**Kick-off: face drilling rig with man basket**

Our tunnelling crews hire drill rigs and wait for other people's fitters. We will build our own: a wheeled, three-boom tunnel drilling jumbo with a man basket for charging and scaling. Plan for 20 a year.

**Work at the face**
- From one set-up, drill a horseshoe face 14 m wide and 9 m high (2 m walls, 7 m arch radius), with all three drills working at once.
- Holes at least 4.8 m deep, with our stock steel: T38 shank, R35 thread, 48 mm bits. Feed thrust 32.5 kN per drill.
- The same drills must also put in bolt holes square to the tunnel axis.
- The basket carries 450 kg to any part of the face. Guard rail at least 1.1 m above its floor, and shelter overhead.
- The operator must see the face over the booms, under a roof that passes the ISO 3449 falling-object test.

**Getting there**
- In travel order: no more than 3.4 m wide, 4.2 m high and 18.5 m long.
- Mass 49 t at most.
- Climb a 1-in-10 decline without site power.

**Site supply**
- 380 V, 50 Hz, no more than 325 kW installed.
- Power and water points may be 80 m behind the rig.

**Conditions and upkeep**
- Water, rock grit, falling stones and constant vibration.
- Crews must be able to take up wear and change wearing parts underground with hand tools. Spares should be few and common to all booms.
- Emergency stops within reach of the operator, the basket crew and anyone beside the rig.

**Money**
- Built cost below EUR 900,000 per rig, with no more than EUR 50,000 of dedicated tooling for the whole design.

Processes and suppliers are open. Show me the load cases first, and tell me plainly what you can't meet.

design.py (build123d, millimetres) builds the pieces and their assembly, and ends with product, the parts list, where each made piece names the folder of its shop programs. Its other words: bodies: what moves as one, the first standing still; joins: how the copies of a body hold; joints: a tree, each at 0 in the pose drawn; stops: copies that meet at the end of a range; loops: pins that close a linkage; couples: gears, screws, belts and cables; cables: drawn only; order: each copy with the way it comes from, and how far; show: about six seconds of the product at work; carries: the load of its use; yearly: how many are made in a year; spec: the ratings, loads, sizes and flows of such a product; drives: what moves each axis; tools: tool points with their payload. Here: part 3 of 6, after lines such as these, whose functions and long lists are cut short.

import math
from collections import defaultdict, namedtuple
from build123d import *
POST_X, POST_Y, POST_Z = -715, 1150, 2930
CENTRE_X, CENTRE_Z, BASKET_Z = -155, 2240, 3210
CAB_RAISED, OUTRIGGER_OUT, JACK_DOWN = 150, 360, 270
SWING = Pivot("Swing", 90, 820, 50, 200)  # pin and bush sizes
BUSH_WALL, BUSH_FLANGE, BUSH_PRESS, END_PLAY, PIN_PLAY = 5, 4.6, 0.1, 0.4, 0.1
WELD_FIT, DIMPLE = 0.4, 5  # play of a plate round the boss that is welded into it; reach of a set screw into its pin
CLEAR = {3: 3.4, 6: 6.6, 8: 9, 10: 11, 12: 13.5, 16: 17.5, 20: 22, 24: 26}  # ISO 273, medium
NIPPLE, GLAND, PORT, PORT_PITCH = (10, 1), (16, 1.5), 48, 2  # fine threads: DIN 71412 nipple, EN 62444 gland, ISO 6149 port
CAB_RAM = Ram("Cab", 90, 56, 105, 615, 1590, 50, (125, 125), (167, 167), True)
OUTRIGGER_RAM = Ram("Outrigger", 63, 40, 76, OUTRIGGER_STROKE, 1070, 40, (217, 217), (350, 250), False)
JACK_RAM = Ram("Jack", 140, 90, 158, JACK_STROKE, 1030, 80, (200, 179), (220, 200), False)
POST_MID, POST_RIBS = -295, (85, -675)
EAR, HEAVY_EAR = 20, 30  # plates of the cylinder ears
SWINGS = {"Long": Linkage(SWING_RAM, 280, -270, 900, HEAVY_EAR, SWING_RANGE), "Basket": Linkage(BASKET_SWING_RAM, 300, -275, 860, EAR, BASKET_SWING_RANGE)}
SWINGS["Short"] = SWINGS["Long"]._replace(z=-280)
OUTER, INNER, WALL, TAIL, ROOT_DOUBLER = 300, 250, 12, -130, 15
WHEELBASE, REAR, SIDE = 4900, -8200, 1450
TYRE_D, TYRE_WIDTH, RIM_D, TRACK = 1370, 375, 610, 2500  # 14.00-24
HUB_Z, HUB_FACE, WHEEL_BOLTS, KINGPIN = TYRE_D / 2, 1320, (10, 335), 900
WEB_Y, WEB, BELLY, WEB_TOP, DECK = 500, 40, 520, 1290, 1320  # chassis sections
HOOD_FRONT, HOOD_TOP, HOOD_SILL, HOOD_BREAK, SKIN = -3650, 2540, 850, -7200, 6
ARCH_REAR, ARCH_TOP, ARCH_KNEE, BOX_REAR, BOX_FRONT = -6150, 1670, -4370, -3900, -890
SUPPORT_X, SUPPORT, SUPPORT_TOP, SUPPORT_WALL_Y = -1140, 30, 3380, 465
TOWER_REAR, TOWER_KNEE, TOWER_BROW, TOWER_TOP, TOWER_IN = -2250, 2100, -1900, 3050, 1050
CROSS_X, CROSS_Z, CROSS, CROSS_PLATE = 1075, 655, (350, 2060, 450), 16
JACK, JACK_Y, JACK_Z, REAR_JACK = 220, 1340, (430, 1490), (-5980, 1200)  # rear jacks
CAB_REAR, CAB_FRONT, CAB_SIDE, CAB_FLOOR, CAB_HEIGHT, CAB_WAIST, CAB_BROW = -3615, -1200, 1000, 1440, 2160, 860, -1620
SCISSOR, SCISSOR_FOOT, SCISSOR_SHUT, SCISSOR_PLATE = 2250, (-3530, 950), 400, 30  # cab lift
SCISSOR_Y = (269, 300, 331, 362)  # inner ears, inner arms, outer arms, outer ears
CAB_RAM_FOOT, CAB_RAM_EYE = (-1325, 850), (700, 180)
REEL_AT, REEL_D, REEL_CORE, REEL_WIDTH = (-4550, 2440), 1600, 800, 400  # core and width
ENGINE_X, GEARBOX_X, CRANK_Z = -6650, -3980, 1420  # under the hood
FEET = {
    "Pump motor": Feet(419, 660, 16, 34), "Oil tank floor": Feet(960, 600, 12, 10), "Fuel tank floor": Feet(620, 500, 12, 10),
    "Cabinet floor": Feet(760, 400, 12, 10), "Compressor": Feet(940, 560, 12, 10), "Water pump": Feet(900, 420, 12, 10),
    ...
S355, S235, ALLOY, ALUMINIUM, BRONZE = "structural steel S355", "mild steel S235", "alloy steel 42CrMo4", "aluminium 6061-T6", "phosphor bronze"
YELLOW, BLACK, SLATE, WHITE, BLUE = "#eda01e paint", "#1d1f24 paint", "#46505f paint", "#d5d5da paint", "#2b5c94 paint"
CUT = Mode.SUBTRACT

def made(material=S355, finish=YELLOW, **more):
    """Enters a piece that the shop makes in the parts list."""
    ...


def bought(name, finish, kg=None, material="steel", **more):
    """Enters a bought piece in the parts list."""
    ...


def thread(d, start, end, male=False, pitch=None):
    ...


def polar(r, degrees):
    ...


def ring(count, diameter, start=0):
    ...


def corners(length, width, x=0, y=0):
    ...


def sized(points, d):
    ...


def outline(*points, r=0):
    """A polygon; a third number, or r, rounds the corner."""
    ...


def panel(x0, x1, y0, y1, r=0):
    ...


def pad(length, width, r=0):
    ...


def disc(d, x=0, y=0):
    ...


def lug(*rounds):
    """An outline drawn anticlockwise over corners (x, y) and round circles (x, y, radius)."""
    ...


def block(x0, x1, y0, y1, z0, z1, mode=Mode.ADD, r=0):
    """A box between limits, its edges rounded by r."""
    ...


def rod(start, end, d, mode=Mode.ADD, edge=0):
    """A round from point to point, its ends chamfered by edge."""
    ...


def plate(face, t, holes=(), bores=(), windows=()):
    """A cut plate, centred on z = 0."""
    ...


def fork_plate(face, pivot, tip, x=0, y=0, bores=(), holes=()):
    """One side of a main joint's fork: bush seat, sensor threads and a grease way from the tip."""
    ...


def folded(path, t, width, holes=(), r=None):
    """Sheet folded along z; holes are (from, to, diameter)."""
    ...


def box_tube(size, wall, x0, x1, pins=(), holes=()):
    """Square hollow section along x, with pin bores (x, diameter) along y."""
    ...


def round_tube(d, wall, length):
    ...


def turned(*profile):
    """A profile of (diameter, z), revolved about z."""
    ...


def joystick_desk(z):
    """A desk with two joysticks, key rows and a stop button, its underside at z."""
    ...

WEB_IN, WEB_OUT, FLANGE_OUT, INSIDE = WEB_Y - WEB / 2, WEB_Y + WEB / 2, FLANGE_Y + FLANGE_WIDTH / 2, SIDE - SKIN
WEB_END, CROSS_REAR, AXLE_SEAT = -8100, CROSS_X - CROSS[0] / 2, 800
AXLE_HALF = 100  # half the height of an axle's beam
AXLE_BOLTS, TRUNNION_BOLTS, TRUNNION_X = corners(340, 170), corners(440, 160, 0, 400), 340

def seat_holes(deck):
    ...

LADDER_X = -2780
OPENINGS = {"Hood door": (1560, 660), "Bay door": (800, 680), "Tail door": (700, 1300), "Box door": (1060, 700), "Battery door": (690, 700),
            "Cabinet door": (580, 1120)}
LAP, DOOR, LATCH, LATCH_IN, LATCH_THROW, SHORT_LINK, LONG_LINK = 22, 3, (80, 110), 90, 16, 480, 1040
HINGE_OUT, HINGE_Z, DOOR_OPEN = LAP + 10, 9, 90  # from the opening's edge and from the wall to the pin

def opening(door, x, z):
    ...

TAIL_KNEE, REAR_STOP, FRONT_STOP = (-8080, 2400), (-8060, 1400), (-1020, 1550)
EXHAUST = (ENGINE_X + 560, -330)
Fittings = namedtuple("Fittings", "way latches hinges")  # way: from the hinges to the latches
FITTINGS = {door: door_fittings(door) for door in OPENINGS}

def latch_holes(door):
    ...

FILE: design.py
def door_leaf(door):
    width, height = OPENINGS[door]
    return plate(pad(width + 2 * LAP, height + 2 * LAP, 25), DOOR, windows=latch_holes(door))


@made(S235)
def make_hood_door():
    return door_leaf("Hood door")


@made(S235)
def make_bay_door():
    return door_leaf("Bay door")


@made(S235)
def make_tail_door():
    return door_leaf("Tail door")


@made(S235, SLATE)
def make_box_door():
    return door_leaf("Box door")


@made(S235, SLATE)
def make_battery_door():
    return door_leaf("Battery door")


PADDLE_LATCH = "weld-in steel paddle latch set 100 x 130, with sprung bolts on a link to suit the door"
LOCKING_HINGE = "weld-on locking hinge 100, stops and locks at 90 degrees, 150 N m, with push release"


@bought(PADDLE_LATCH, BLACK)
def make_door_latch():
    """z = 0 is the door's outer face."""
    with BuildPart() as part:
        block(-50, 50, -65, 65, -DOOR - 3, -DOOR)
        block(-39, 39, -54, 54, -22, 2)
        block(30, 72, -18, 18, -24, -DOOR)
        block(-35, 35, -50, 50, -19, 2, CUT)
        block(-10, 37, -40, 40, -6, 1, r=2)  # paddle
        block(57 - LATCH_THROW, 63, -14.1, 14.1, -21.5, -15.3, CUT)
        block(63, 72, -10.1, 10.1, -21.5, -15.3, CUT)
    return part.part


def door_bolt(link, wall=SKIN):
    """Either paddle draws both bolts."""
    with BuildPart() as part:
        block(LATCH_IN - 1, LATCH_IN + 12, -link / 2 - 10, link / 2 + 10, -21.4, -15.4)
        for y in {-link / 2, link / 2}:
            block(57, 63, y - 14, y + 14, -21.4, -15.4)
            block(57, LATCH_IN, y - 10, y + 10, -21.4, -15.4)
            block(LATCH_IN - 1, LATCH_IN + 12, y - 10, y + 10, -21.4, -DOOR - wall - END_PLAY)
    return part.part


DOOR_BOLTS = {"Hood door": "Long door bolt", "Tail door": "Long door bolt", "Tower door": "Tower door bolt", "Cab door": "Cab door bolt"}


@bought(PADDLE_LATCH, "zinc steel")
def make_door_bolt():
    return door_bolt(SHORT_LINK)


@bought(PADDLE_LATCH, "zinc steel")
def make_long_door_bolt():
    return door_bolt(LONG_LINK)


@bought(PADDLE_LATCH, "zinc steel")
def make_tower_door_bolt():
    return door_bolt(SHORT_LINK, SIDE - TOWER_OUT)


@bought(PADDLE_LATCH, "zinc steel")
def make_cab_door_bolt():
    return door_bolt(0)


@bought(LOCKING_HINGE, BLACK)
def make_hinge_block():
    with BuildPart() as part:
        block(-16, -8.5, -50, 50, -HINGE_Z, 15)
        for s in (-1, 1):
            block(-16, HINGE_Z - DOOR, s * 25.1, s * 50, -HINGE_Z, 24)  # the open door lies against these cheeks
            rod((0, s * 25.1, 0), (0, s * 50, 0), 16)
        rod((0, -30, 0), (0, 30, 0), 8)
    return part.part


@bought(LOCKING_HINGE, BLACK)
def make_hinge_flap():
    with BuildPart() as part:
        rod((0, -25, 0), (0, 25, 0), 16)
        block(0, 30, -25, 25, DOOR - HINGE_Z, 0)
        block(26, 50, -50, 50, DOOR - HINGE_Z, 0)
        rod((0, -25, 0), (0, 25, 0), 8.1, CUT)
    return part.part


# ================================================================ boom support and towers
SHELF_Z = (POST_MID - (SWING.gap + SWING.lug) / 2, POST_MID + (SWING.gap + SWING.lug) / 2)  # from a lift pin
TOWER_OUT, WALL_IN = SIDE - 12, SUPPORT_WALL_Y - SUPPORT / 2


@made()
def make_support_web():
    half = [(TOWER_OUT, DECK), (TOWER_OUT, 3110), (640, 3110), (500, SUPPORT_TOP)]
    ways = [(s * y, z, d) for s in (-1, 1) for y, z, d in ((1230, 2020, 240), (1230, 2900, 160), (1180, 1590, 240))]
    return plate(outline(*half, *[(-y, z) for y, z in half[::-1]]), SUPPORT, ways)


@made()
def make_support_wall():
    face = outline((SUPPORT_X, DECK), (100, DECK), (100, 1535), (-250, 1600, 100), (-250, 2080, 60), (-560, 2410), (-650, 2460, 100),
        (-650, 3000, 100), (-790, SUPPORT_TOP), (SUPPORT_X, SUPPORT_TOP))
    window = outline((-1110, 2545, 30), (-840, 2545, 90), (-840, 3030, 170), (-1110, 3030, 80))  # for the swing cylinders
    return plate(face, SUPPORT, [(-700, 2130, 260)], windows=[window])


def shelf(x, edges, shoulder, holes=()):
    """A swing pin's lug, from the support web to a pin at x; edges are its sides, straight as far as the shoulder."""
    root = SUPPORT_X - x
    face = lug((root, edges[0]), (shoulder - x, edges[0]), (-70, -250), (0, 0, 130), (-70, 250), (shoulder - x, edges[1]), (root, edges[1]))
    return fork_plate(face, SWING, 130, holes=holes)


@made()
def make_side_shelf():
    pin_way = (-SWINGS["Basket"].lever, SWINGS["Basket"].base - POST_Y, 80)  # for the foot pin of the basket's swing cylinder
    return shelf(POST_X, (SUPPORT_WALL_Y + SUPPORT / 2 - POST_Y, TOWER_OUT - POST_Y), BOX_FRONT - 10, [pin_way])


@made()
def make_centre_shelf():
    return shelf(CENTRE_X, (-WALL_IN, WALL_IN), -570)


@made()
def make_basket_shelf():
    return shelf(POST_X, (-WALL_IN, WALL_IN), -810)


TOWER_DOOR = (-2060, -1260, 1420, 2880)


def tower_door_edge(grow):
    rear, front, sill, top = (edge + s * grow for edge, s in zip(TOWER_DOOR, (-1, 1, -1, 1)))
    return outline((rear, sill), (front, sill), (front, top), (rear + 260, top), (rear, 2150), r=20)


FITTINGS["Tower door"] = Fittings((-1, 0), [(TOWER_DOOR[0] + LATCH_IN, z) for z in (1560, 1560 + SHORT_LINK)], [(TOWER_DOOR[1] + HINGE_OUT, z) for z in (1650, 2650)])


def tower_edge(front):
    return outline((TOWER_REAR, DECK), (front, DECK), (front, TOWER_TOP + 50), (TOWER_BROW, TOWER_TOP + 50), (TOWER_REAR, TOWER_KNEE))


@made()
def make_tower_inner_wall():
    return plate(tower_edge(SUPPORT_X - SUPPORT), 20, [*seat_holes("tower"), (-2150, 1380, 70)])


@made()
def make_tower_outer_wall():
    return plate(tower_edge(BOX_FRONT), 12, [(*FRONT_STOP, 12)], windows=[tower_door_edge(0)])


@made(S235)
def make_tower_back():
    path = [(TOWER_REAR + 12, DECK), (TOWER_REAR + 12, TOWER_KNEE), (TOWER_BROW + 8, TOWER_TOP + 38), (SUPPORT_X - SUPPORT, TOWER_TOP + 38)]
    return folded(path, 8, TOWER_OUT - TOWER_IN - 10)


@made(S235)
def make_tower_door():
    return plate(tower_door_edge(LAP), DOOR, windows=latch_holes("Tower door"))


FENDER = [(BOX_FRONT + 3, 1880), (40, 1580), (450, 1420), (750, 1130), (890, 885)]


@made(S235)
def make_fender():
    return folded(FENDER, 10, INSIDE - WEB_IN)


@made(S235)
def make_fender_skirt():
    top = [(x + 4, z + 6) for x, z in FENDER[:0:-1]]
    return plate(outline(*top, (BOX_FRONT, FENDER[0][1] + 6), (BOX_FRONT, 885), (-790, 885), (-480, 1440, 500), (320, 1440, 400), (690, 1110, 300),
        (810, 885)), SKIN)


@made(S235, WHITE)
def make_nose_cover():
    return folded([(105, 1480), *FENDER[2:]], SKIN, 2 * WEB_IN)


# ================================================================ outriggers and jacks
OUTRIGGER_FOOT, GUIDES, LAMPS = 60, (560, CROSS[1] / 2 - 15), [(s * y, z) for s in (-1, 1) for y, z in ((780, 140), (535, 70))]


def cross_wall(holes):
    return plate(pad(CROSS[1], CROSS[2] - 2 * CROSS_PLATE), CROSS_PLATE, holes, [(y, 0, OUTRIGGER_RAM.pin) for y in (-OUTRIGGER_FOOT, OUTRIGGER_FOOT)])


@made(finish=BLACK)
def make_cross_face():
    return cross_wall(sized(LAMPS, 12))


@made(finish=BLACK)
def make_cross_back():
    return cross_wall([(y, 135, 110) for y in (-120, 120)])


@made(finish=BLACK)
def make_cross_lid():
    return plate(pad(*CROSS[:2]), CROSS_PLATE, [(0, y, 70) for y in (-90, 90)])


@made(finish=BLACK)
def make_beam_guide():
    return plate(pad(CROSS[0] - 2 * CROSS_PLATE, CROSS[2] - 2 * CROSS_PLATE), 25, [(120, 170, 26)], windows=[pad(INNER + 1, INNER + 1, 30)])


@made(finish="#55605a paint")
def make_outrigger_beam():
    return box_tube(INNER, 16, 130, JACK_Y - JACK / 2, [(OUTRIGGER_FOOT + OUTRIGGER_RAM.closed, OUTRIGGER_RAM.pin)])


JACK_PIN = JACK_Z[1] - 80


@made(finish=BLACK)
def make_jack_tube():
    return box_tube(JACK, 9.5, *JACK_Z, [(JACK_PIN, JACK_RAM.pin)])


@made(finish=BLACK)
def make_jack_cap():
    return plate(pad(JACK + 16, JACK + 16, 26), 12, [(80, 0, 44)])


@made(finish="#3b3d42 paint")
def make_jack_leg():
    return box_tube(200, 10, JACK_DOWN + 30, JACK_PIN - 80, [(JACK_PIN - JACK_RAM.closed, JACK_RAM.pin)])


@made(finish=BLACK)
def make_jack_foot():
    return plate(disc(380), 30)


@made(finish=BLACK)
def make_jack_bracket():
    return plate(panel(WEB_OUT, REAR_JACK[1] - JACK / 2, 560, 1260), 25)


# ================================================================ axles, wheels and driveline
FRONT_AXLE = "planetary drive axle, rigid, 45 t, with spring-applied wet disc brakes"
REAR_AXLE = "planetary drive axle, steering, trunnion-mounted, 25 t, with wet disc brakes, steering cylinder and tie rod"
SHAFT_FLANGE, SHAFT_BOLTS, YOKE = 165, ring(4, 140, 45), 14  # ISO 12667 T165, drawn without its cross serrations and with even holes
PINION, HALF_SHAFT = 420, 60
TIE_ROD, STEER_ARM, STEER_FOOT = (-480, 850), (-220, 875), 230  # from the axle's middle


def flange_threads(x, way):
    return [thread(12, (x, y, z), (x + 16 * way, y, z)) for y, z in SHAFT_BOLTS]


def drive_flange(x, way):
    """A companion flange that faces away from way."""
    rod((x, 0, 0), (x + 16 * way, 0, 0), SHAFT_FLANGE)
    journal(x, way)
    for y, z in SHAFT_BOLTS:
        rod((x, y, z), (x + 16 * way, y, z), 12, CUT)


def journal(x, way, z=0, mode=Mode.ADD):
    """The shaft behind a flange with its thrust collar, or the room for them."""
    play = 0.1 if mode == CUT else 0
    rod((x, 0, z), (x + 100 * way, 0, z), 90 + 2 * play, mode)
    rod((x + (100 - play) * way, 0, z), (x + (130 + play) * way, 0, z), 120 + 2 * play, mode)


def flanged_shaft():
    with BuildPart() as part:
        drive_flange(0, 1)
    return part.part


def spindle(y0, way):
    """The stub that a hub runs on; y0 is where the wheel's mounting face lies."""
    rod((0, y0 - 300 * way, 0), (0, y0, 0), 150)
    rod((0, y0, 0), (0, y0 + 30 * way, 0), 190)


def hub():
    """z points outward from the wheel's mounting face."""
    with BuildPart() as part:
        add(turned((150.2, -240), (330, -240), (330, -40), (390, -30), (390, 0), (280, 0), (280, 95), (250, 115), (110, 115), (100, 125), (0, 125),
                   (0, 30.2), (190.4, 30.2), (190.4, -0.2), (150.2, -0.2)))
        for x, y in ring(*WHEEL_BOLTS):
            rod((x, y, 0), (x, y, -30), 20, CUT)
    return part.part


HUB_THREADS = [thread(20, (x, y, 0), (x, y, -30)) for x, y in ring(*WHEEL_BOLTS)]


@bought(FRONT_AXLE, BLACK, 1200)
def make_front_axle():
    top = AXLE_SEAT - HUB_Z
    with BuildPart() as part:
        block(-130, 130, -950, 950, -AXLE_HALF, AXLE_HALF, r=30)
        rod((-200, 0, 0), (200, 0, 0), 460, edge=90)  # differential
        rod((-360, 0, 0), (-150, 0, 0), 200, edge=20)
        for s in (-1, 1):
            rod((0, s * 880, 0), (0, s * 1070, 0), 400, edge=25)  # brakes
            spindle(s * HUB_FACE, s)
            block(-205, 205, s * WEB_Y - 120, s * WEB_Y + 120, top - 30, top)
            for x, y in AXLE_BOLTS:
                rod((x, s * WEB_Y + y, top), (x, s * WEB_Y + y, top - 30), CLEAR[24], CUT)
        journal(-PINION, 1, mode=CUT)
        rod((-PINION, 0, 0), (0, 0, 0), 50.2, CUT)
        rod((0, -SIDE, 0), (0, SIDE, 0), HALF_SHAFT + 4, CUT)
    return part.part


@bought(FRONT_AXLE, BLACK, threads=flange_threads(0, 1))
def make_front_pinion():
    with BuildPart() as part:
        drive_flange(0, 1)
        rod((0, 0, 0), (PINION - HALF_SHAFT / 2 - 0.5, 0, 0), 50)
    return part.part


@bought(FRONT_AXLE, BLACK, 160, threads=HUB_THREADS)
def make_front_hub():
    with BuildPart() as part:
        add(hub())
        rod((0, 0, 5 - HUB_FACE), (0, 0, 40), HALF_SHAFT)
    return part.part


@bought(REAR_AXLE, BLACK, 160, threads=HUB_THREADS)
def make_rear_hub():
    return hub()


@bought(REAR_AXLE, BLACK, 900)
def make_rear_axle():
    shoulder = TRUNNION_X - 25
    with BuildPart() as part:
        block(-100, 100, -700, 700, -AXLE_HALF, AXLE_HALF)
        rod((-150, 0, 0), (190, 0, 0), 420, edge=80)
        rod((-shoulder, 0, 0), (shoulder, 0, 0), 210)
        rod((-TRUNNION_X - 20, 0, 0), (TRUNNION_X + 20, 0, 0), 160 - PIN_PLAY)
        rod((0, 0, 0), (PINION + 40, 0, 0), 60)  # splined pinion
        for s in (-1, 1):
            block(-55, 55, s * 690, s * KINGPIN, -80, 80)
            rod((0, s * KINGPIN, -90), (0, s * KINGPIN, 90), 150)
            rod((0, s * KINGPIN, -90), (0, s * KINGPIN, 90), 70.2, CUT)
            block(STEER_ARM[0] - 45, -90, STEER_FOOT - 45, STEER_FOOT + 40, s * 30.2, s * 55)
        rod((STEER_ARM[0], STEER_FOOT, -55), (STEER_ARM[0], STEER_FOOT, 55), 35)
    return part.part


@bought(REAR_AXLE, BLACK, 130)
def make_knuckle():
    """About the kingpin, with the spindle along y."""
    with BuildPart() as part:
        rod((0, 0, -140), (0, 0, 140), 70)
        rod((0, 100, 0), (0, 175, 0), 380, edge=15)
        spindle(HUB_FACE - KINGPIN, 1)
        for s in (-1, 1):
            block(-70, 70, -60, 110, s * 90.2, s * 140)
            arm = lug((TIE_ROD[0], TIE_ROD[1] - KINGPIN, 38), (STEER_ARM[0], STEER_ARM[1] - KINGPIN, 50), (-90, 110), (-170, 110))
            extrude(Plane.XY.offset(s * 42.7) * arm, amount=12.5, both=True)
        for x, y in (TIE_ROD, STEER_ARM):
            rod((x, y - KINGPIN, -55), (x, y - KINGPIN, 55), 35)
    return part.part


def eye(y):
    rod((0, y, -30), (0, y, 30), 70)
    rod((0, y, -30), (0, y, 30), 35.2, CUT)


@bought(REAR_AXLE, BLACK, 24)
def make_tie_rod():
    with BuildPart() as part:
        rod((0, -TIE_ROD[1], 0), (0, TIE_ROD[1], 0), 48)
        for s in (-1, 1):
            eye(s * TIE_ROD[1])
    return part.part


@bought(REAR_AXLE, BLACK)
def make_steering_barrel():
    with BuildPart() as part:
        rod((0, 0, 0), (0, 70, 0), 50)
        rod((0, 60, 0), (0, 400, 0), 95, edge=3)
        rod((0, 100, 0), (0, 350, 0), 80, CUT)
        rod((0, 350, 0), (0, 400, 0), 45.2, CUT)
        eye(0)
    return part.part


@bought(REAR_AXLE, "chrome", 8)
def make_steering_rod():
    reach = STEER_ARM[1] - STEER_FOOT
    with BuildPart() as part:
        rod((0, 194, 0), (0, 251, 0), 79.8)
        rod((0, 251, 0), (0, reach, 0), 45)
        eye(reach)
    return part.part


WHEEL = "wheel with tyre 14.00-24, 28 ply, on a ten-bolt rim 10.00-24"


@bought(WHEEL, "black rubber", 210, "rubber")
def make_tyre():
    half, lugs = TYRE_WIDTH / 2, 20
    with BuildPart() as part:
        with BuildSketch(Plane.XZ):
            wall = [(RIM_D / 2, 130), (RIM_D / 2 + 45, 130), (RIM_D / 2 + 130, half, 90), (TYRE_D / 2, half, 55)]
            add(outline(*[(p[0], -p[1], *p[2:]) for p in wall], *wall[::-1]))
        revolve(axis=Axis.Z)
        for s in (-1, 1):  # tread
            with BuildSketch(Plane.XY.offset(s * 25)):
                with PolarLocations(TYRE_D / 2, lugs, s * 90 / lugs):
                    Rectangle(76, 70)
            extrude(amount=s * half, mode=CUT)
    return part.part


@bought(WHEEL, YELLOW, 110)
def make_rim():
    face = HUB_FACE - TRACK / 2
    well = RIM_D - 24
    with BuildPart() as part:
        add(turned((well, -142), (RIM_D + 70, -142), (RIM_D + 70, -130), (RIM_D, -130), (RIM_D, 130), (RIM_D + 70, 130), (RIM_D + 70, 142), (well, 142),
                   (well, face + 15), (280.4, face + 15), (280.4, face), (well, face)))
        for x, y in ring(*WHEEL_BOLTS):
            rod((x, y, face), (x, y, face + 15), CLEAR[20], CUT)
    return part.part


def shaft_end(x, way):
    """Flange and universal joint."""
    rod((x, 0, 0), (x + YOKE * way, 0, 0), SHAFT_FLANGE)
    rod((x, 0, 0), (x + 100 * way, 0, 0), 96)
    rod((x + 70 * way, -62, 0), (x + 70 * way, 62, 0), 44)
    rod((x + 70 * way, 0, -62), (x + 70 * way, 0, 62), 44)
    for y, z in SHAFT_BOLTS:
        rod((x, y, z), (x + YOKE * way, y, z), CLEAR[12], CUT)


def cardan_shaft(length):
    with BuildPart() as part:
        rod((0, 0, 0), (length, 0, 0), 88)
        shaft_end(0, 1)
        shaft_end(length, -1)
    return part.part


GEARBOX_HALF, ENGINE_NOSE = 280, 780


@bought("cardan shaft T165, 3280 long, 10 kN m", BLACK, 75)
def make_front_shaft():
    return cardan_shaft(-PINION - GEARBOX_X - GEARBOX_HALF)


@bought("cardan shaft T165, 1610 long, 10 kN m", BLACK, 45)
def make_engine_shaft():
    return cardan_shaft(GEARBOX_X - GEARBOX_HALF - ENGINE_X - ENGINE_NOSE)


@bought("cardan joint T165 with splined slip sleeve, 10 kN m", BLACK, 12)
def make_rear_shaft():
    pinion = GEARBOX_X - GEARBOX_HALF + WHEELBASE - PINION - 40
    with BuildPart() as part:
        rod((0, 0, 0), (pinion + 80, 0, 0), 88)
        shaft_end(0, 1)
        rod((pinion - 10, 0, 0), (pinion + 80, 0, 0), 60.2, CUT)
    return part.part


def skid(unit, rails=False):
    """The feet of a bought unit: a sole plate, or two cross bars."""
    feet = FEET[unit]
    x, y = feet.x / 2 + 1.5 * feet.thread, feet.y / 2 + 1.5 * feet.thread
    for x0, x1 in ((-x, 3 * feet.thread - x), (x - 3 * feet.thread, x)) if rails else ((-x, x),):
        block(x0, x1, -y, y, 0, feet.foot)
    for x, y in corners(feet.x, feet.y):
        rod((x, y, 0), (x, y, feet.foot), CLEAR[feet.thread], CUT)


DIESEL = "turbo diesel motor 140 kW, 2200 rpm, 750 N m, with torque converter, silencer and rubber mounts"
GEARBOX = "powershift gearbox with drop box and auxiliary pump, four speeds from 4.8 : 1, 140 kW"


@bought(DIESEL, BLACK, threads=flange_threads(0, 1))
def make_engine_output():
    return flanged_shaft()


@bought(DIESEL, "#30343a paint", 900)
def make_engine():
    crank, stack = CRANK_Z - DECK, EXHAUST[0] - ENGINE_X
    with BuildPart() as part:
        skid("Engine", True)
        block(-470, 440, -210, 210, -60, 480, r=30)
        block(-400, 300, -160, 160, -290, -30, r=40)  # sump
        block(-450, 420, -140, 140, 450, 720, r=40)  # head and rocker cover
        rod((420, 0, crank), (720, 0, crank), 520, edge=70)  # converter
        journal(ENGINE_NOSE, -1, crank, CUT)
        rod((-380, -200, 540), (380, -200, 540), 130, edge=20)  # manifold
        rod((-60, -300, 580), (140, -300, 580), 210, edge=40)  # turbocharger
        rod((100, EXHAUST[1], 760), (stack + 90, EXHAUST[1], 760), 260, edge=25)  # silencer
        rod((stack, EXHAUST[1], 800), (stack, EXHAUST[1], 1520), 100)
        rod((-350, 230, 760), (250, 230, 760), 280, edge=25)  # air cleaner
        for x in (-150, 0):
            rod((x, 250, 130), (x, 250, 380), 110, edge=12)  # filters
        rod((-560, 0, 430), (-450, 0, 430), 160)
        rod((-640, 0, 430), (-550, 0, 430), 680, edge=20)  # fan
    return part.part


LAYSHAFT_Z = CRANK_Z - 350
WHEELS = {CRANK_Z: [(-70, 220)], LAYSHAFT_Z: [(-70, 480), (50, 240)], HUB_Z: [(50, 530)]}  # first gear: x and pitch diameter


def gear_shaft(z, x0, x1, mode=Mode.ADD):
    """A shaft of the gearbox with its wheels, or the room for them."""
    play = 2 if mode == CUT else -0.25
    rod((x0, 0, z - DECK), (x1, 0, z - DECK), 70.2 if mode == CUT else 70, mode)
    for x, d in WHEELS[z]:
        rod((x - 40 - play, 0, z - DECK), (x + 40 + play, 0, z - DECK), d + 2 * play, mode)


@bought(GEARBOX, "steel", threads=flange_threads(-GEARBOX_HALF, 1))
def make_transmission_input():
    with BuildPart() as part:
        drive_flange(-GEARBOX_HALF, 1)
        with Locations((0, 0, DECK - CRANK_Z)):
            gear_shaft(CRANK_Z, -GEARBOX_HALF, 160)
    return part.part


@bought(GEARBOX, "steel")
def make_layshaft():
    with BuildPart() as part:
        with Locations((0, 0, DECK - LAYSHAFT_Z)):
            gear_shaft(LAYSHAFT_Z, -160, 160)
    return part.part


@bought(GEARBOX, "steel", threads=flange_threads(-GEARBOX_HALF, 1) + flange_threads(GEARBOX_HALF, -1))
def make_transmission_output():
    with BuildPart() as part:
        with Locations((0, 0, DECK - HUB_Z)):
            gear_shaft(HUB_Z, -GEARBOX_HALF, GEARBOX_HALF)
        for s in (-1, 1):
            drive_flange(s * GEARBOX_HALF, -s)
    return part.part


@bought(GEARBOX, "#30343a paint", 380)
def make_transmission():
    with BuildPart() as part:
        skid("Transmission", True)
        block(-220, 220, -300, 300, -930, 260, r=70)
        block(-120, 120, 280, 370, -300, -60, r=12)  # shift valve
        for z in WHEELS:
            gear_shaft(z, -160.1, 160.1, CUT)
        for s, z in ((-1, CRANK_Z), (-1, HUB_Z), (1, HUB_Z)):
            journal(s * GEARBOX_HALF, -s, z - DECK, CUT)
    return part.part


@bought("radiator with charge-air cooler and fan shroud for 140 kW", BLACK, 110, "aluminium")
def make_radiator():
    with BuildPart() as part:
        skid("Radiator")
        block(-80, 80, -520, 520, 20, 920, r=15)
        rod((70, 0, 430), (215, 0, 430), 760)
        rod((85, 0, 430), (215, 0, 430), 740, CUT)
    return part.part


# ================================================================ power packs, tanks and cabinets
MOTOR_AXIS, MOTOR_FACE, BELL_BOLTS = 280 + FEET["Pump motor"].foot, 460, ring(4, 500, 45)  # IEC 280M, flange FF500


@bought("IEC 280M B35 motor 90 kW, 1480 rpm, 380 V 165 A, on damping bars", BLUE, 680,
        threads=[thread(16, (MOTOR_FACE, y, MOTOR_AXIS + z), (MOTOR_FACE - 25, y, MOTOR_AXIS + z)) for y, z in BELL_BOLTS])
def make_pump_motor():
    z = MOTOR_AXIS
    with BuildPart() as part:
        with BuildSketch(Plane.YZ.offset(-320)):
            with Locations((0, z)):
                Circle(235)
                with PolarLocations(245, 24):
                    Rectangle(50, 12)  # cooling fins
        extrude(amount=680)
        skid("Pump motor", True)
        block(-240, 240, -230, 230, 30, 130)
        rod((-530, 0, z), (-310, 0, z), 550, edge=45)  # fan cowl
        rod((350, 0, z), (MOTOR_FACE, 0, z), 400)
        rod((MOTOR_FACE - 25, 0, z), (MOTOR_FACE, 0, z), 550)
        rod((MOTOR_FACE, 0, z), (MOTOR_FACE + 140, 0, z), 75)
        block(0, 280, -140, 140, z + 200, z + 410, r=15)  # terminal box
        for y, h in BELL_BOLTS:
            rod((MOTOR_FACE, y, z + h), (MOTOR_FACE - 25, y, z + h), 16, CUT)
    return part.part


@bought("axial piston pump 140 mL with through-drive pump 50 mL, bell housing and coupling, 210 bar", "#30343a paint", 190)
def make_pump_stack():
    with BuildPart() as part:
        rod((0, 0, 0), (20, 0, 0), 550)
        rod((10, 0, 0), (250, 0, 0), 380, edge=8)
        block(240, 560, -125, 125, -130, 130, r=35)
        block(330, 500, -50, 50, 120, 200, r=8)  # regulator
        block(550, 770, -85, 85, -90, 95, r=25)
        rod((0, 0, 0), (145, 0, 0), 75.1, CUT)
        for y, z in BELL_BOLTS:
            rod((0, y, z), (20, y, z), CLEAR[16], CUT)
    return part.part


@bought("screw compressor 15 kW, 380 V, 2.4 m3/min at 8 bar, on a skid", BLUE, 290)
def make_compressor():
    with BuildPart() as part:
        skid("Compressor")
        block(-400, 400, -230, 230, 5, 70)
        rod((-440, -90, 220), (60, -90, 220), 320, edge=30)
        block(50, 400, -210, 30, 60, 340, r=35)
        rod((-420, 130, 450), (420, 130, 450), 240, edge=50)  # receiver
        rod((250, 140, 60), (250, 140, 400), 180)
    return part.part


@bought("multistage water pump 18.5 kW, 380 V, 330 L/min at 22 bar, on a skid", BLUE, 210)
def make_water_pump():
    with BuildPart() as part:
        skid("Water pump")
        block(-380, 380, -110, 110, 5, 130)
        rod((-450, 0, 210), (60, 0, 210), 320, edge=30)
        rod((50, 0, 210), (450, 0, 210), 200, edge=15)
        for x in (130, 390):
            rod((x, 0, 250), (x, 0, 390), 70)
        block(-250, -80, -80, 80, 340, 440, r=10)
    return part.part


@bought("two batteries 12 V 180 Ah in a tray, with fuse and isolator", "black plastic", 100, "PP")
def make_battery():
    with BuildPart() as part:
        skid("Battery")
        for y in (-200, 3):
            block(-255, 255, y, y + 197, 5, 230, r=8)
            for x in (-210, 210):
                rod((x, y + 100, 225), (x, y + 100, 250), 18)
    return part.part


@bought("shell-and-tube oil cooler, water-cooled, 90 kW", "#30343a paint", 60)
def make_oil_cooler():
    with BuildPart() as part:
        skid("Oil cooler")
        block(-200, 200, -50, 50, 5, 70)
        rod((-380, 0, 150), (380, 0, 150), 200, edge=25)
        for x in (-260, 260):
            rod((x, 0, 200), (x, 0, 290), 70)
    return part.part


@bought("oil-mist lubricator 15 L with 24 V dosing pump", "aluminium", 22)
def make_lubricator():
    with BuildPart() as part:
        skid("Lubricator")
        rod((0, 0, 5), (0, 0, 440), 210, edge=20)
        block(-45, 45, -45, 45, 430, 520, r=6)
    return part.part


@bought("load-sensing proportional valve bank, eleven sections, with port reliefs, water and air valves and pressure sensors, 24 V CAN, 250 bar", "#30343a paint", 75)
def make_valve_bank():
    with BuildPart() as part:
        skid("Valve bank")
        block(-255, 255, -65, 65, 5, 150, r=5)
        for x in range(-220, 221, 44):
            rod((x, -115, 90), (x, 115, 90), 38)  # solenoids
    return part.part


@bought("boom control box: CAN controller with 24 proportional outputs, 24 V 15 A, IP66", YELLOW, 14)
def make_boom_control_box():
    with BuildPart() as part:
        skid("Boom control box")
        block(-145, 145, -165, 165, 5, 190, r=10)
    return part.part


def tank_floor(unit):
    feet = FEET[unit]
    return plate(pad(feet.x + 50, feet.y + 50, 15), feet.foot, sized(corners(feet.x, feet.y), CLEAR[feet.thread]))


OIL_TANK, FUEL_TANK, CABINET = (890, 630, 1250), (560, 520, 540), (700, 420, 1300)  # 650 L and 150 L


def tank_half(size):
    """Two walls of a tank."""
    x, y = size[0] / 2 - 2, size[1] / 2 - 2
    return folded([(2 - x, -y), (x, -y), (x, y + 2)], 4, size[2])


@made(S235, SLATE)
def make_oil_tank_floor():
    return tank_floor("Oil tank floor")


@made(S235, SLATE)
def make_oil_tank_wall():
    return tank_half(OIL_TANK)


FILTERS, OIL_FILLER, FUEL_FILLER = [(-250, 120), (0, 120)], (280, 150), (0, 170)
DIP_HOSES = {"Oil tank": [*[(x, -200, 70, 60) for x in (-250, 0, 250)], (370, -200, 40, 32)], "Fuel tank": [(-200, -180, 22, 14)]}  # place, hole and hose


@made(S235, SLATE)
def make_oil_tank_lid():
    return plate(pad(*OIL_TANK[:2], 12), 12, [*sized([*FILTERS, OIL_FILLER], PORT), *[hose[:3] for hose in DIP_HOSES["Oil tank"]]])


@made(S235, SLATE)
def make_fuel_tank_floor():
    return tank_floor("Fuel tank floor")


@made(S235, SLATE)
def make_fuel_tank_wall():
    return tank_half(FUEL_TANK)


@made(S235, SLATE)
def make_fuel_tank_lid():
    return plate(pad(*FUEL_TANK[:2], 12), 12, [(*FUEL_FILLER, PORT), DIP_HOSES["Fuel tank"][0][:3]])


@bought("tank-top return filter 10 micron, 400 L/min, M48 x 2", "aluminium", 7, threads=[thread(PORT, (0, 0, -12), (0, 0, 0), True, PORT_PITCH)])
def make_oil_filter():
    return turned((0, -12), (PORT, -12), (PORT, 0), (150, 0), (150, 60), (130, 60), (130, 230), (100, 245), (0, 245))


@bought("filler cap with breather, M48 x 2", "black plastic", 0.2, "PA6", threads=[thread(PORT, (0, 0, -12), (0, 0, 0), True, PORT_PITCH)])
def make_filler_cap():
    return turned((0, -12), (PORT, -12), (PORT, 0), (80, 0), (80, 35), (70, 42), (0, 42))


SWITCHGEAR = [*[("Starter", x, 420) for x in (-210, 0, 210)], ("Main breaker", -210, 60), ("Auxiliary starter", 0, 60), ("Auxiliary starter", 210, 60),
              ("Control supply", -110, -330), ("Safety relay", 120, -330), ("Earth bar", 250, -330)]
GEAR = {"Starter": (190, 190, 3), "Auxiliary starter": (90, 130, 2), "Main breaker": (190, 150, 1), "Control supply": (260, 160, 1),
        "Safety relay": (70, 115, 2), "Earth bar": (40, 25, 8)}  # width, depth, devices in the row
GEAR_BOLTS, GEAR_Y, CABINET_DOOR_Z = [(0, -140), (0, 140)], 12 - CABINET[1] / 2, CABINET[2] / 2 + 30
ENTRIES = list(zip((-260, -195, -15, 210, 35, 160, -150, -120, -90, -60, 260, 90, 120), (55, 32, 32, 32, 18, 18, 14, 14, 14, 14, 14, 8, 8)))  # place and cable
ENTRY_Y, ENTRY_BOLTS, DOOR_EARTH, FRAME_EARTH = 70, [(x, y) for x in (-310, 0, 310) for y in (-55, 55)], (-200, -480), (-7220, 1100)

@made(S235, WHITE)
def make_cabinet_floor():
    return tank_floor("Cabinet floor")


@made(S235, WHITE)
def make_cabinet_shell():
    x, y = CABINET[0] / 2 - 2, CABINET[1] / 2 - 2
    return folded([(-x, y + 2), (-x, -y), (x, -y), (x, y + 2)], 4, CABINET[2])


@made(S235, WHITE)
def make_mounting_plate():
    return plate(pad(CABINET[0] - 70, CABINET[2] - 80, 4), 8, [(u, v + h, 6) for _, u, v in SWITCHGEAR for _, h in GEAR_BOLTS])


@made(S235, WHITE)
def make_cabinet_top():
    x, y = CABINET[0] / 2, CABINET[1] / 2
    return plate(panel(-x, x, -y, y + SKIN, 2), SKIN, [(u, ENTRY_Y + v, 6) for u, v in ENTRY_BOLTS], windows=[panel(-300, 300, ENTRY_Y - 40, ENTRY_Y + 40, 10)])


@bought("cable entry plate 650 x 140 with gasket and strain-relieving inserts, IP65", "black plastic", 1, "PA6 V0")
def make_cable_entry():
    return plate(pad(650, 140, 10), 10, [*sized(ENTRY_BOLTS, CLEAR[6]), *[(x, 0, d + 1) for x, d in ENTRIES]])


@made(S235, WHITE)
def make_cabinet_front():
    return plate(panel(-CABINET[0] / 2, CABINET[0] / 2, 0, CABINET[2]), SKIN, windows=[opening("Cabinet door", 0, CABINET_DOOR_Z)])


@made(S235, WHITE)
def make_cabinet_door():
    return door_leaf("Cabinet door")  # its foam tape is not drawn


@bought("weld-on earthing boss 30 x 20 with M10 stud and nut", "steel")
def make_earth_boss():
    return turned((0, 0), (30, 0), (30, 20), (18, 20), (18, 30), (10, 30), (10, 35), (0, 35))


def switchgear(name):
    """A row of devices on a back plate."""
    width, depth, units = GEAR[name]
    with BuildPart() as part:
        block(-width / 2, width / 2, -155, 155, 0, 6)
        for k in range(units):
            low = -120 + 240 * k / units
            block(5 - width / 2, width / 2 - 5, low + 2, low + 240 / units - 2, 4, depth, r=4)
        for x, y in GEAR_BOLTS:
            rod((x, y, 0), (x, y, 6), CLEAR[6], CUT)
    return part.part


@bought("star-delta starter 90 kW, 380 V 170 A, with fuses and overload relay, 24 V coils", "grey plastic", 14, "PA6 V0")
def make_starter():
    return switchgear("Starter")


@bought("motor starter 18.5 kW, 380 V 40 A, with fuses and overload relay, 24 V coil", "grey plastic", 3, "PA6 V0")
def make_auxiliary_starter():
    return switchgear("Auxiliary starter")


@bought("moulded-case breaker 380 V 630 A with earth-fault trip and phase monitor", "black plastic", 12, "PA6 V0")
def make_main_breaker():
    return switchgear("Main breaker")


@bought("power supply and charger 380 V to 24 V 80 A, with fused input and outputs", "aluminium", 9, "aluminium")
def make_control_supply():
    return switchgear("Control supply")


@bought("two-channel emergency stop relay 24 V with contact expansion", "yellow plastic", 1, "PA6 V0")
def make_safety_relay():
    return switchgear("Safety relay")


@bought("earth bar with eight terminals, 300 mm2", "copper", 1.5, "copper")
def make_earth_bar():
    return switchgear("Earth bar")


# ================================================================ reels
REEL_DRIVE = "planetary reel drive with hydraulic motor, brake and rotary lead-through, 2 kN m"
PEDESTAL_Y, PEDESTAL, REEL_Y, REEL_CHEEK = 575, 25, 280, 8
DRIVE_BOLTS, REEL_BOLTS = ring(4, 300, 45), ring(6, 230)
REEL_REACH = PEDESTAL_Y - PEDESTAL / 2 - REEL_Y - 7.5  # from the pedestal to the hub disc


@made(finish=BLACK)
def make_reel_pedestal():
    foot = DECK - REEL_AT[1]
    face = outline((-420, foot), (300, foot), (190, 170, 40), (75, 170), (75, -75, 60), (-75, -75, 60), (-75, 170), (-190, 170, 40))
    return plate(face, PEDESTAL, [*sized(DRIVE_BOLTS, CLEAR[16]), (-30, -600, 300)])


@bought(REEL_DRIVE, "#30343a paint", 70, threads=[thread(16, (x, y, 0), (x, y, -30)) for x, y in DRIVE_BOLTS])
def make_reel_drive():
    with BuildPart() as part:
        add(turned((0, -200), (200, -200), (200, -170), (160, -170), (160, -30), (350, -30), (350, 0), (140, 0), (140, 240), (110, 260), (0, 260)))
        for x, y in DRIVE_BOLTS:
            rod((x, y, 0), (x, y, -30), 16, CUT)
    return part.part


@bought(REEL_DRIVE, "#30343a paint", 45, threads=[thread(16, (x, y, -REEL_REACH), (x, y, 30 - REEL_REACH)) for x, y in REEL_BOLTS])
def make_reel_drive_hub():
    with BuildPart() as part:
        add(turned((0, -REEL_REACH), (280, -REEL_REACH), (280, -40), (160.2, -40), (160.2, -169.8), (200.4, -169.8), (200.4, -200.2), (0, -200.2)))
        for x, y in REEL_BOLTS:
            rod((x, y, -REEL_REACH), (x, y, 30 - REEL_REACH), 16, CUT)
    return part.part


@made(S235)
def make_reel_cheek():
    inner, outer = REEL_CORE / 2 + 60, REEL_D / 2 - 50
    gaps = [outline(polar(inner, a + 4), polar(outer, a + 2.5), polar(outer, a + 15), polar(outer, a + 27.5), polar(inner, a + 26),
        r=20) for a in range(0, 360, 30)]
    return plate(disc(REEL_D), REEL_CHEEK, [(0, 0, REEL_CORE - 60)], windows=gaps)


@made(S235)
def make_reel_core():
    return round_tube(REEL_CORE, 8, REEL_WIDTH)


@made(S235)
def make_reel_disc():
    return plate(disc(REEL_CORE - 16 - WELD_FIT), 15, [*sized(REEL_BOLTS, CLEAR[16]), *sized(ring(6, 540, 30), 140)])


@bought("trailing cable 3 x 240 + 3 x 50 mm2, 100 m, as wound", "black rubber", 1050, "rubber")
def make_trailing_cable():
    pitch = REEL_WIDTH / 6
    with BuildPart() as part:
        with BuildSketch(Plane.XZ):
            add(panel(REEL_CORE / 2, 690, 0, REEL_WIDTH))
            with Locations(*[(690, (k + 0.5) * pitch) for k in range(6)]):
                Circle(33)  # the outer layer's turns
        revolve(axis=Axis.Z)
    return part.part


# ================================================================ cab and its scissors
@made(finish=BLACK)
def make_scissor_arm():
    return plate(lug((0, 0, 70), (SCISSOR, 0, 70)), SCISSOR_PLATE, bores=[(x, 0, 50) for x in (0, SCISSOR / 2, SCISSOR)])


@made(finish=BLACK)
def make_inner_scissor_tube():
    half = SCISSOR_Y[1] - SCISSOR_PLATE / 2
    return box_tube(100, 10, -half, half)


@made(finish=BLACK)
def make_outer_scissor_tube():
    half = SCISSOR_Y[2] - SCISSOR_PLATE / 2
    return box_tube(100, 10, -half, half)


@made(finish=BLACK)
def make_scissor_lever():
    return plate(lug((450, 50), (550, 50), (550, -45), (*CAB_RAM_EYE, 55)), EAR, bores=[(*CAB_RAM_EYE, CAB_RAM.pin)])


@made(finish=BLACK)
def make_scissor_ear():
    return plate(lug((-90, -80), (0, 0, 60), (-90, 80)), SCISSOR_PLATE, bores=[(0, 0, 50)])


@made(finish=BLACK)
def make_scissor_track():
    return plate(panel(-2620, CAB_FRONT, -90, 90), SCISSOR_PLATE, windows=[lug((-2510, 0, 25.8), (-1305, 0, 25.8))])


CAB_SHEET, CAB_SOLE, GLASS, GLASS_LAP = SKIN, 12, 6, 20
CAB_EAVE = CAB_HEIGHT - 10
SCREEN = round(math.dist((CAB_FRONT, CAB_WAIST), (CAB_BROW, CAB_EAVE))) - 3
CAB_DOOR = (LADDER_X - 355, LADDER_X + 355, 60, 2060)
PANES = {
    "Side glass": lambda g: outline((-2280 - g, 860 - g), (-1320 + g, 860 - g), (-1700 + g, 2020 + g), (-2280 - g, 2020 + g), r=40),
    "Windscreen": lambda g: panel(-900 - g, 900 + g, 80 - g, SCREEN - 100 + g, 50),
    "Rear glass": lambda g: panel(-700 - g, 700 + g, 1250 - g, 1980 + g, 50),
    "Upper door glass": lambda g: outline((-3050 - g, 1300 - g), (-2510 + g, 1210 - g), (-2510 + g, 1980 + g), (-3050 - g, 1980 + g), r=30),
    "Lower door glass": lambda g: outline((-2900 - g, 260 - g), (-2510 + g, 180 - g), (-2510 + g, 830 + g), (-2900 - g, 910 + g), r=30),
}
FITTINGS["Cab door"] = Fittings((-1, 0), [(CAB_DOOR[0] + LATCH_IN, 1080)], [(CAB_DOOR[1] + HINGE_OUT, z) for z in (400, 1700)])
ROOF_LAMPS, SCANNER_X, CAB_ENTRY, LAMP_ENTRY = (-750, -250, 250, 750), CAB_BROW - 150, (-3200, 560), SCREEN - 55


@made(S235, BLACK)
def make_cab_floor():
    return plate(panel(CAB_REAR, CAB_FRONT, -CAB_SIDE, CAB_SIDE), CAB_SOLE, [*seat_holes("cab"), (*CAB_ENTRY, 22)])


@made(S235)
def make_cab_side():
    face = outline((CAB_REAR, CAB_SOLE), (CAB_FRONT, CAB_SOLE), (CAB_FRONT, CAB_WAIST), (CAB_BROW, CAB_EAVE), (CAB_REAR, CAB_EAVE))
    return plate(face, CAB_SHEET, windows=[panel(*CAB_DOOR, 30), PANES["Side glass"](0)])


@made(S235)
def make_cab_back():
    return plate(panel(CAB_SHEET - CAB_SIDE, CAB_SIDE - CAB_SHEET, CAB_SOLE, CAB_EAVE), CAB_SHEET, windows=[PANES["Rear glass"](0)])


@made(S235)
def make_cab_apron():
    return plate(panel(CAB_SHEET - CAB_SIDE, CAB_SIDE - CAB_SHEET, CAB_SOLE, CAB_WAIST - 1), CAB_SHEET)


@made(S235, BLACK)
def make_screen_frame():
    return plate(panel(CAB_SHEET - CAB_SIDE, CAB_SIDE - CAB_SHEET, 1, SCREEN), CAB_SHEET, [(0, LAMP_ENTRY, 14)], windows=[PANES["Windscreen"](0)])


@made(finish=BLACK)
def make_cab_pillar():
    return box_tube(80, 6, CAB_SOLE, CAB_EAVE)


@made(finish=BLACK)
def make_cab_roof():
    return plate(panel(CAB_REAR - 30, CAB_BROW + 130, -CAB_SIDE - 50, CAB_SIDE + 50, 60), 10, [(SCANNER_X, 0, 22)])


@made(finish=BLACK)
def make_scanner_pad():
    return plate(disc(180), 16, [(0, 0, 16)])


@made(S235, BLACK)
def make_lamp_bar():
    return plate(pad(1800, 110, 8), 12, [(y, 5, 12) for y in ROOF_LAMPS])


@made(S235)
def make_cab_door():
    x0, x1, z0, z1 = CAB_DOOR
    return plate(panel(x0 - LAP, x1 + LAP, z0 - LAP, z1 + LAP, 40), DOOR,
        windows=[PANES["Upper door glass"](0), PANES["Lower door glass"](0), *latch_holes("Cab door")])


@made(S235, BLACK)
def make_cab_ladder():
    return plate(panel(-250, 250, -840, 0), 12, windows=[panel(-205, 205, z, z + 230, 20) for z in (-795, -525, -255)])


def pane(name):
    return plate(PANES[name](GLASS_LAP), GLASS)


@bought("laminated safety glass 6 mm, cut to size: side glass", "clear", material="glass")
def make_side_glass():
    return pane("Side glass")


@bought("laminated safety glass 6 mm, cut to size: windscreen", "clear", material="glass")
def make_windscreen():
    return pane("Windscreen")


@bought("laminated safety glass 6 mm, cut to size: rear glass", "clear", material="glass")
def make_rear_glass():
    return pane("Rear glass")


@bought("laminated safety glass 6 mm, cut to size: upper door glass", "clear", material="glass")
def make_upper_door_glass():
    return pane("Upper door glass")


@bought("laminated safety glass 6 mm, cut to size: lower door glass", "clear", material="glass")
def make_lower_door_glass():
    return pane("Lower door glass")


@bought("suspension seat with armrests and belt", "black plastic", 38, "PP")
def make_seat():
    with BuildPart() as part:
        skid("Seat")
        block(-150, 150, -170, 170, 5, 400, r=20)
        block(-240, 260, -250, 250, 380, 500, r=45)
        block(-320, -200, -240, 240, 450, 1150, r=45)
        for s in (-1, 1):
            block(-260, 130, s * 215, s * 280, 680, 740, r=20)
    return part.part


@bought("central control cabinet: rig computer and CAN switch, 24 V 10 A", "stainless steel", 35)
def make_central_cabinet():
    with BuildPart() as part:
        skid("Central cabinet")
        block(-115, 115, -300, 300, 5, 620, r=8)
    return part.part


@bought("seated operating panel with two joysticks and stop button, 24 V CAN", "black plastic", 16, "ABS")
def make_seated_panel():
    with BuildPart() as part:
        skid("Seated panel")
        rod((0, 0, 5), (0, 0, 620), 90)
        joystick_desk(600)
    return part.part


@bought("standing operating panel with two joysticks, stop button and 15 inch display computer, 24 V CAN", "black plastic", 28, "ABS")
def make_standing_panel():
    with BuildPart() as part:
        skid("Standing panel")
        rod((0, 0, 5), (0, 0, 920), 90)
        joystick_desk(900)
        block(110, 150, -30, 30, 980, 1250)
        block(80, 140, -195, 195, 1200, 1510, r=12)
    return part.part


@bought("electric steering column with wheel, drive lever and brake lever, 24 V CAN", "black plastic", 18)
def make_steering_column():
    with BuildPart() as part:
        skid("Steering column")
        rod((0, 0, 5), (0, 0, 840), 90, edge=5)
        with BuildSketch(Plane.XY.offset(805)):
            Circle(185)
            Circle(155, mode=CUT)
            with PolarLocations(85, 3):
                Rectangle(170, 24)
        extrude(amount=28)
    return part.part


@bought("LED work lamp 24 V 40 W, stud M12", "#e8e8ec plastic", 0.8, "aluminium", threads=[thread(12, (0, 0, -12), (0, 0, 0), True)])
def make_work_lamp():
    with BuildPart() as part:
        block(-58, 58, -32, 32, 0, 55, r=10)
        rod((0, 0, -12), (0, 0, 0), 12)
    return part.part


@bought("emergency stop station 68 x 68, 40 mm head, 2 NC, stud M12", "#c0281e plastic", 0.25, "PC", threads=[thread(12, (0, 0, -12), (0, 0, 0), True)])
def make_stop_button():
    with BuildPart() as part:
        block(-34, 34, -34, 34, 0, 52, r=6)
        add(turned((0, -12), (12, -12), (12, 50), (24, 50), (24, 68), (40, 68), (40, 78), (28, 84), (0, 84)))
    return part.part


@bought("3D laser scanner for tunnel positioning, 24 V, stud M16", SLATE, 9, "aluminium", threads=[thread(16, (0, 0, -16), (0, 0, 0), True)])
def make_scanner():
    return turned((0, -16), (16, -16), (16, 0), (170, 0), (170, 40), (120, 50), (120, 90), (180, 110), (180, 170), (150, 185), (0, 185))


# ================================================================ layout: places, joints and order of assembly
RIG = Rot(0, 0, -90)  # the rig faces -y
PLACES, BODIES = defaultdict(list), {}
JOINS, JOINTS, LOOPS, STOPS, COUPLES, DRIVES, TOOLS, CABLES, LINKS, RAMS, OPENED = [], [], [], [], [], [], [], [], {}, {}, {}
AHEAD, ASTERN, LEFT, RIGHT, UP, DOWN = (Vector(v) for v in ((1, 0, 0), (-1, 0, 0), (0, 1, 0), (0, -1, 0), (0, 0, 1), (0, 0, -1)))
HANDS = (1, -1)
SIDES = {1: "left", -1: "right"}
UPRIGHT = Rot(0, -90, 0)  # stands a tube's x on end


def side(y=0, x=0, z=0):
    """For a plate drawn as seen from the side."""
    return Pos(x, y, z) * Rot(90, 0, 0)


def across(x=0, y=0, z=0, hand=1):
    """For a plate drawn as seen from ahead; hand -1 turns it over."""
    return Location(Plane((x, y, z), x_dir=(0, hand, 0), z_dir=(hand, 0, 0)))


def flat(z=0, x=0, y=0, hand=1):
    """For a plate drawn as seen from above; hand -1 turns it over."""
    return Pos(x, y, z) * Rot(90 - 90 * hand, 0, 0)


def facing(hand, x=0, y=0, z=0):
    """With z to the left (1) or the right (-1), and x ahead."""
    return Pos(x, y, z) * Rot(-90 * hand, 0, 0)


def point(frame, *at):
    return (frame * Pos(*at)).position if at else frame.position


def way(frame, direction):
    return point(frame, *direction) - frame.position
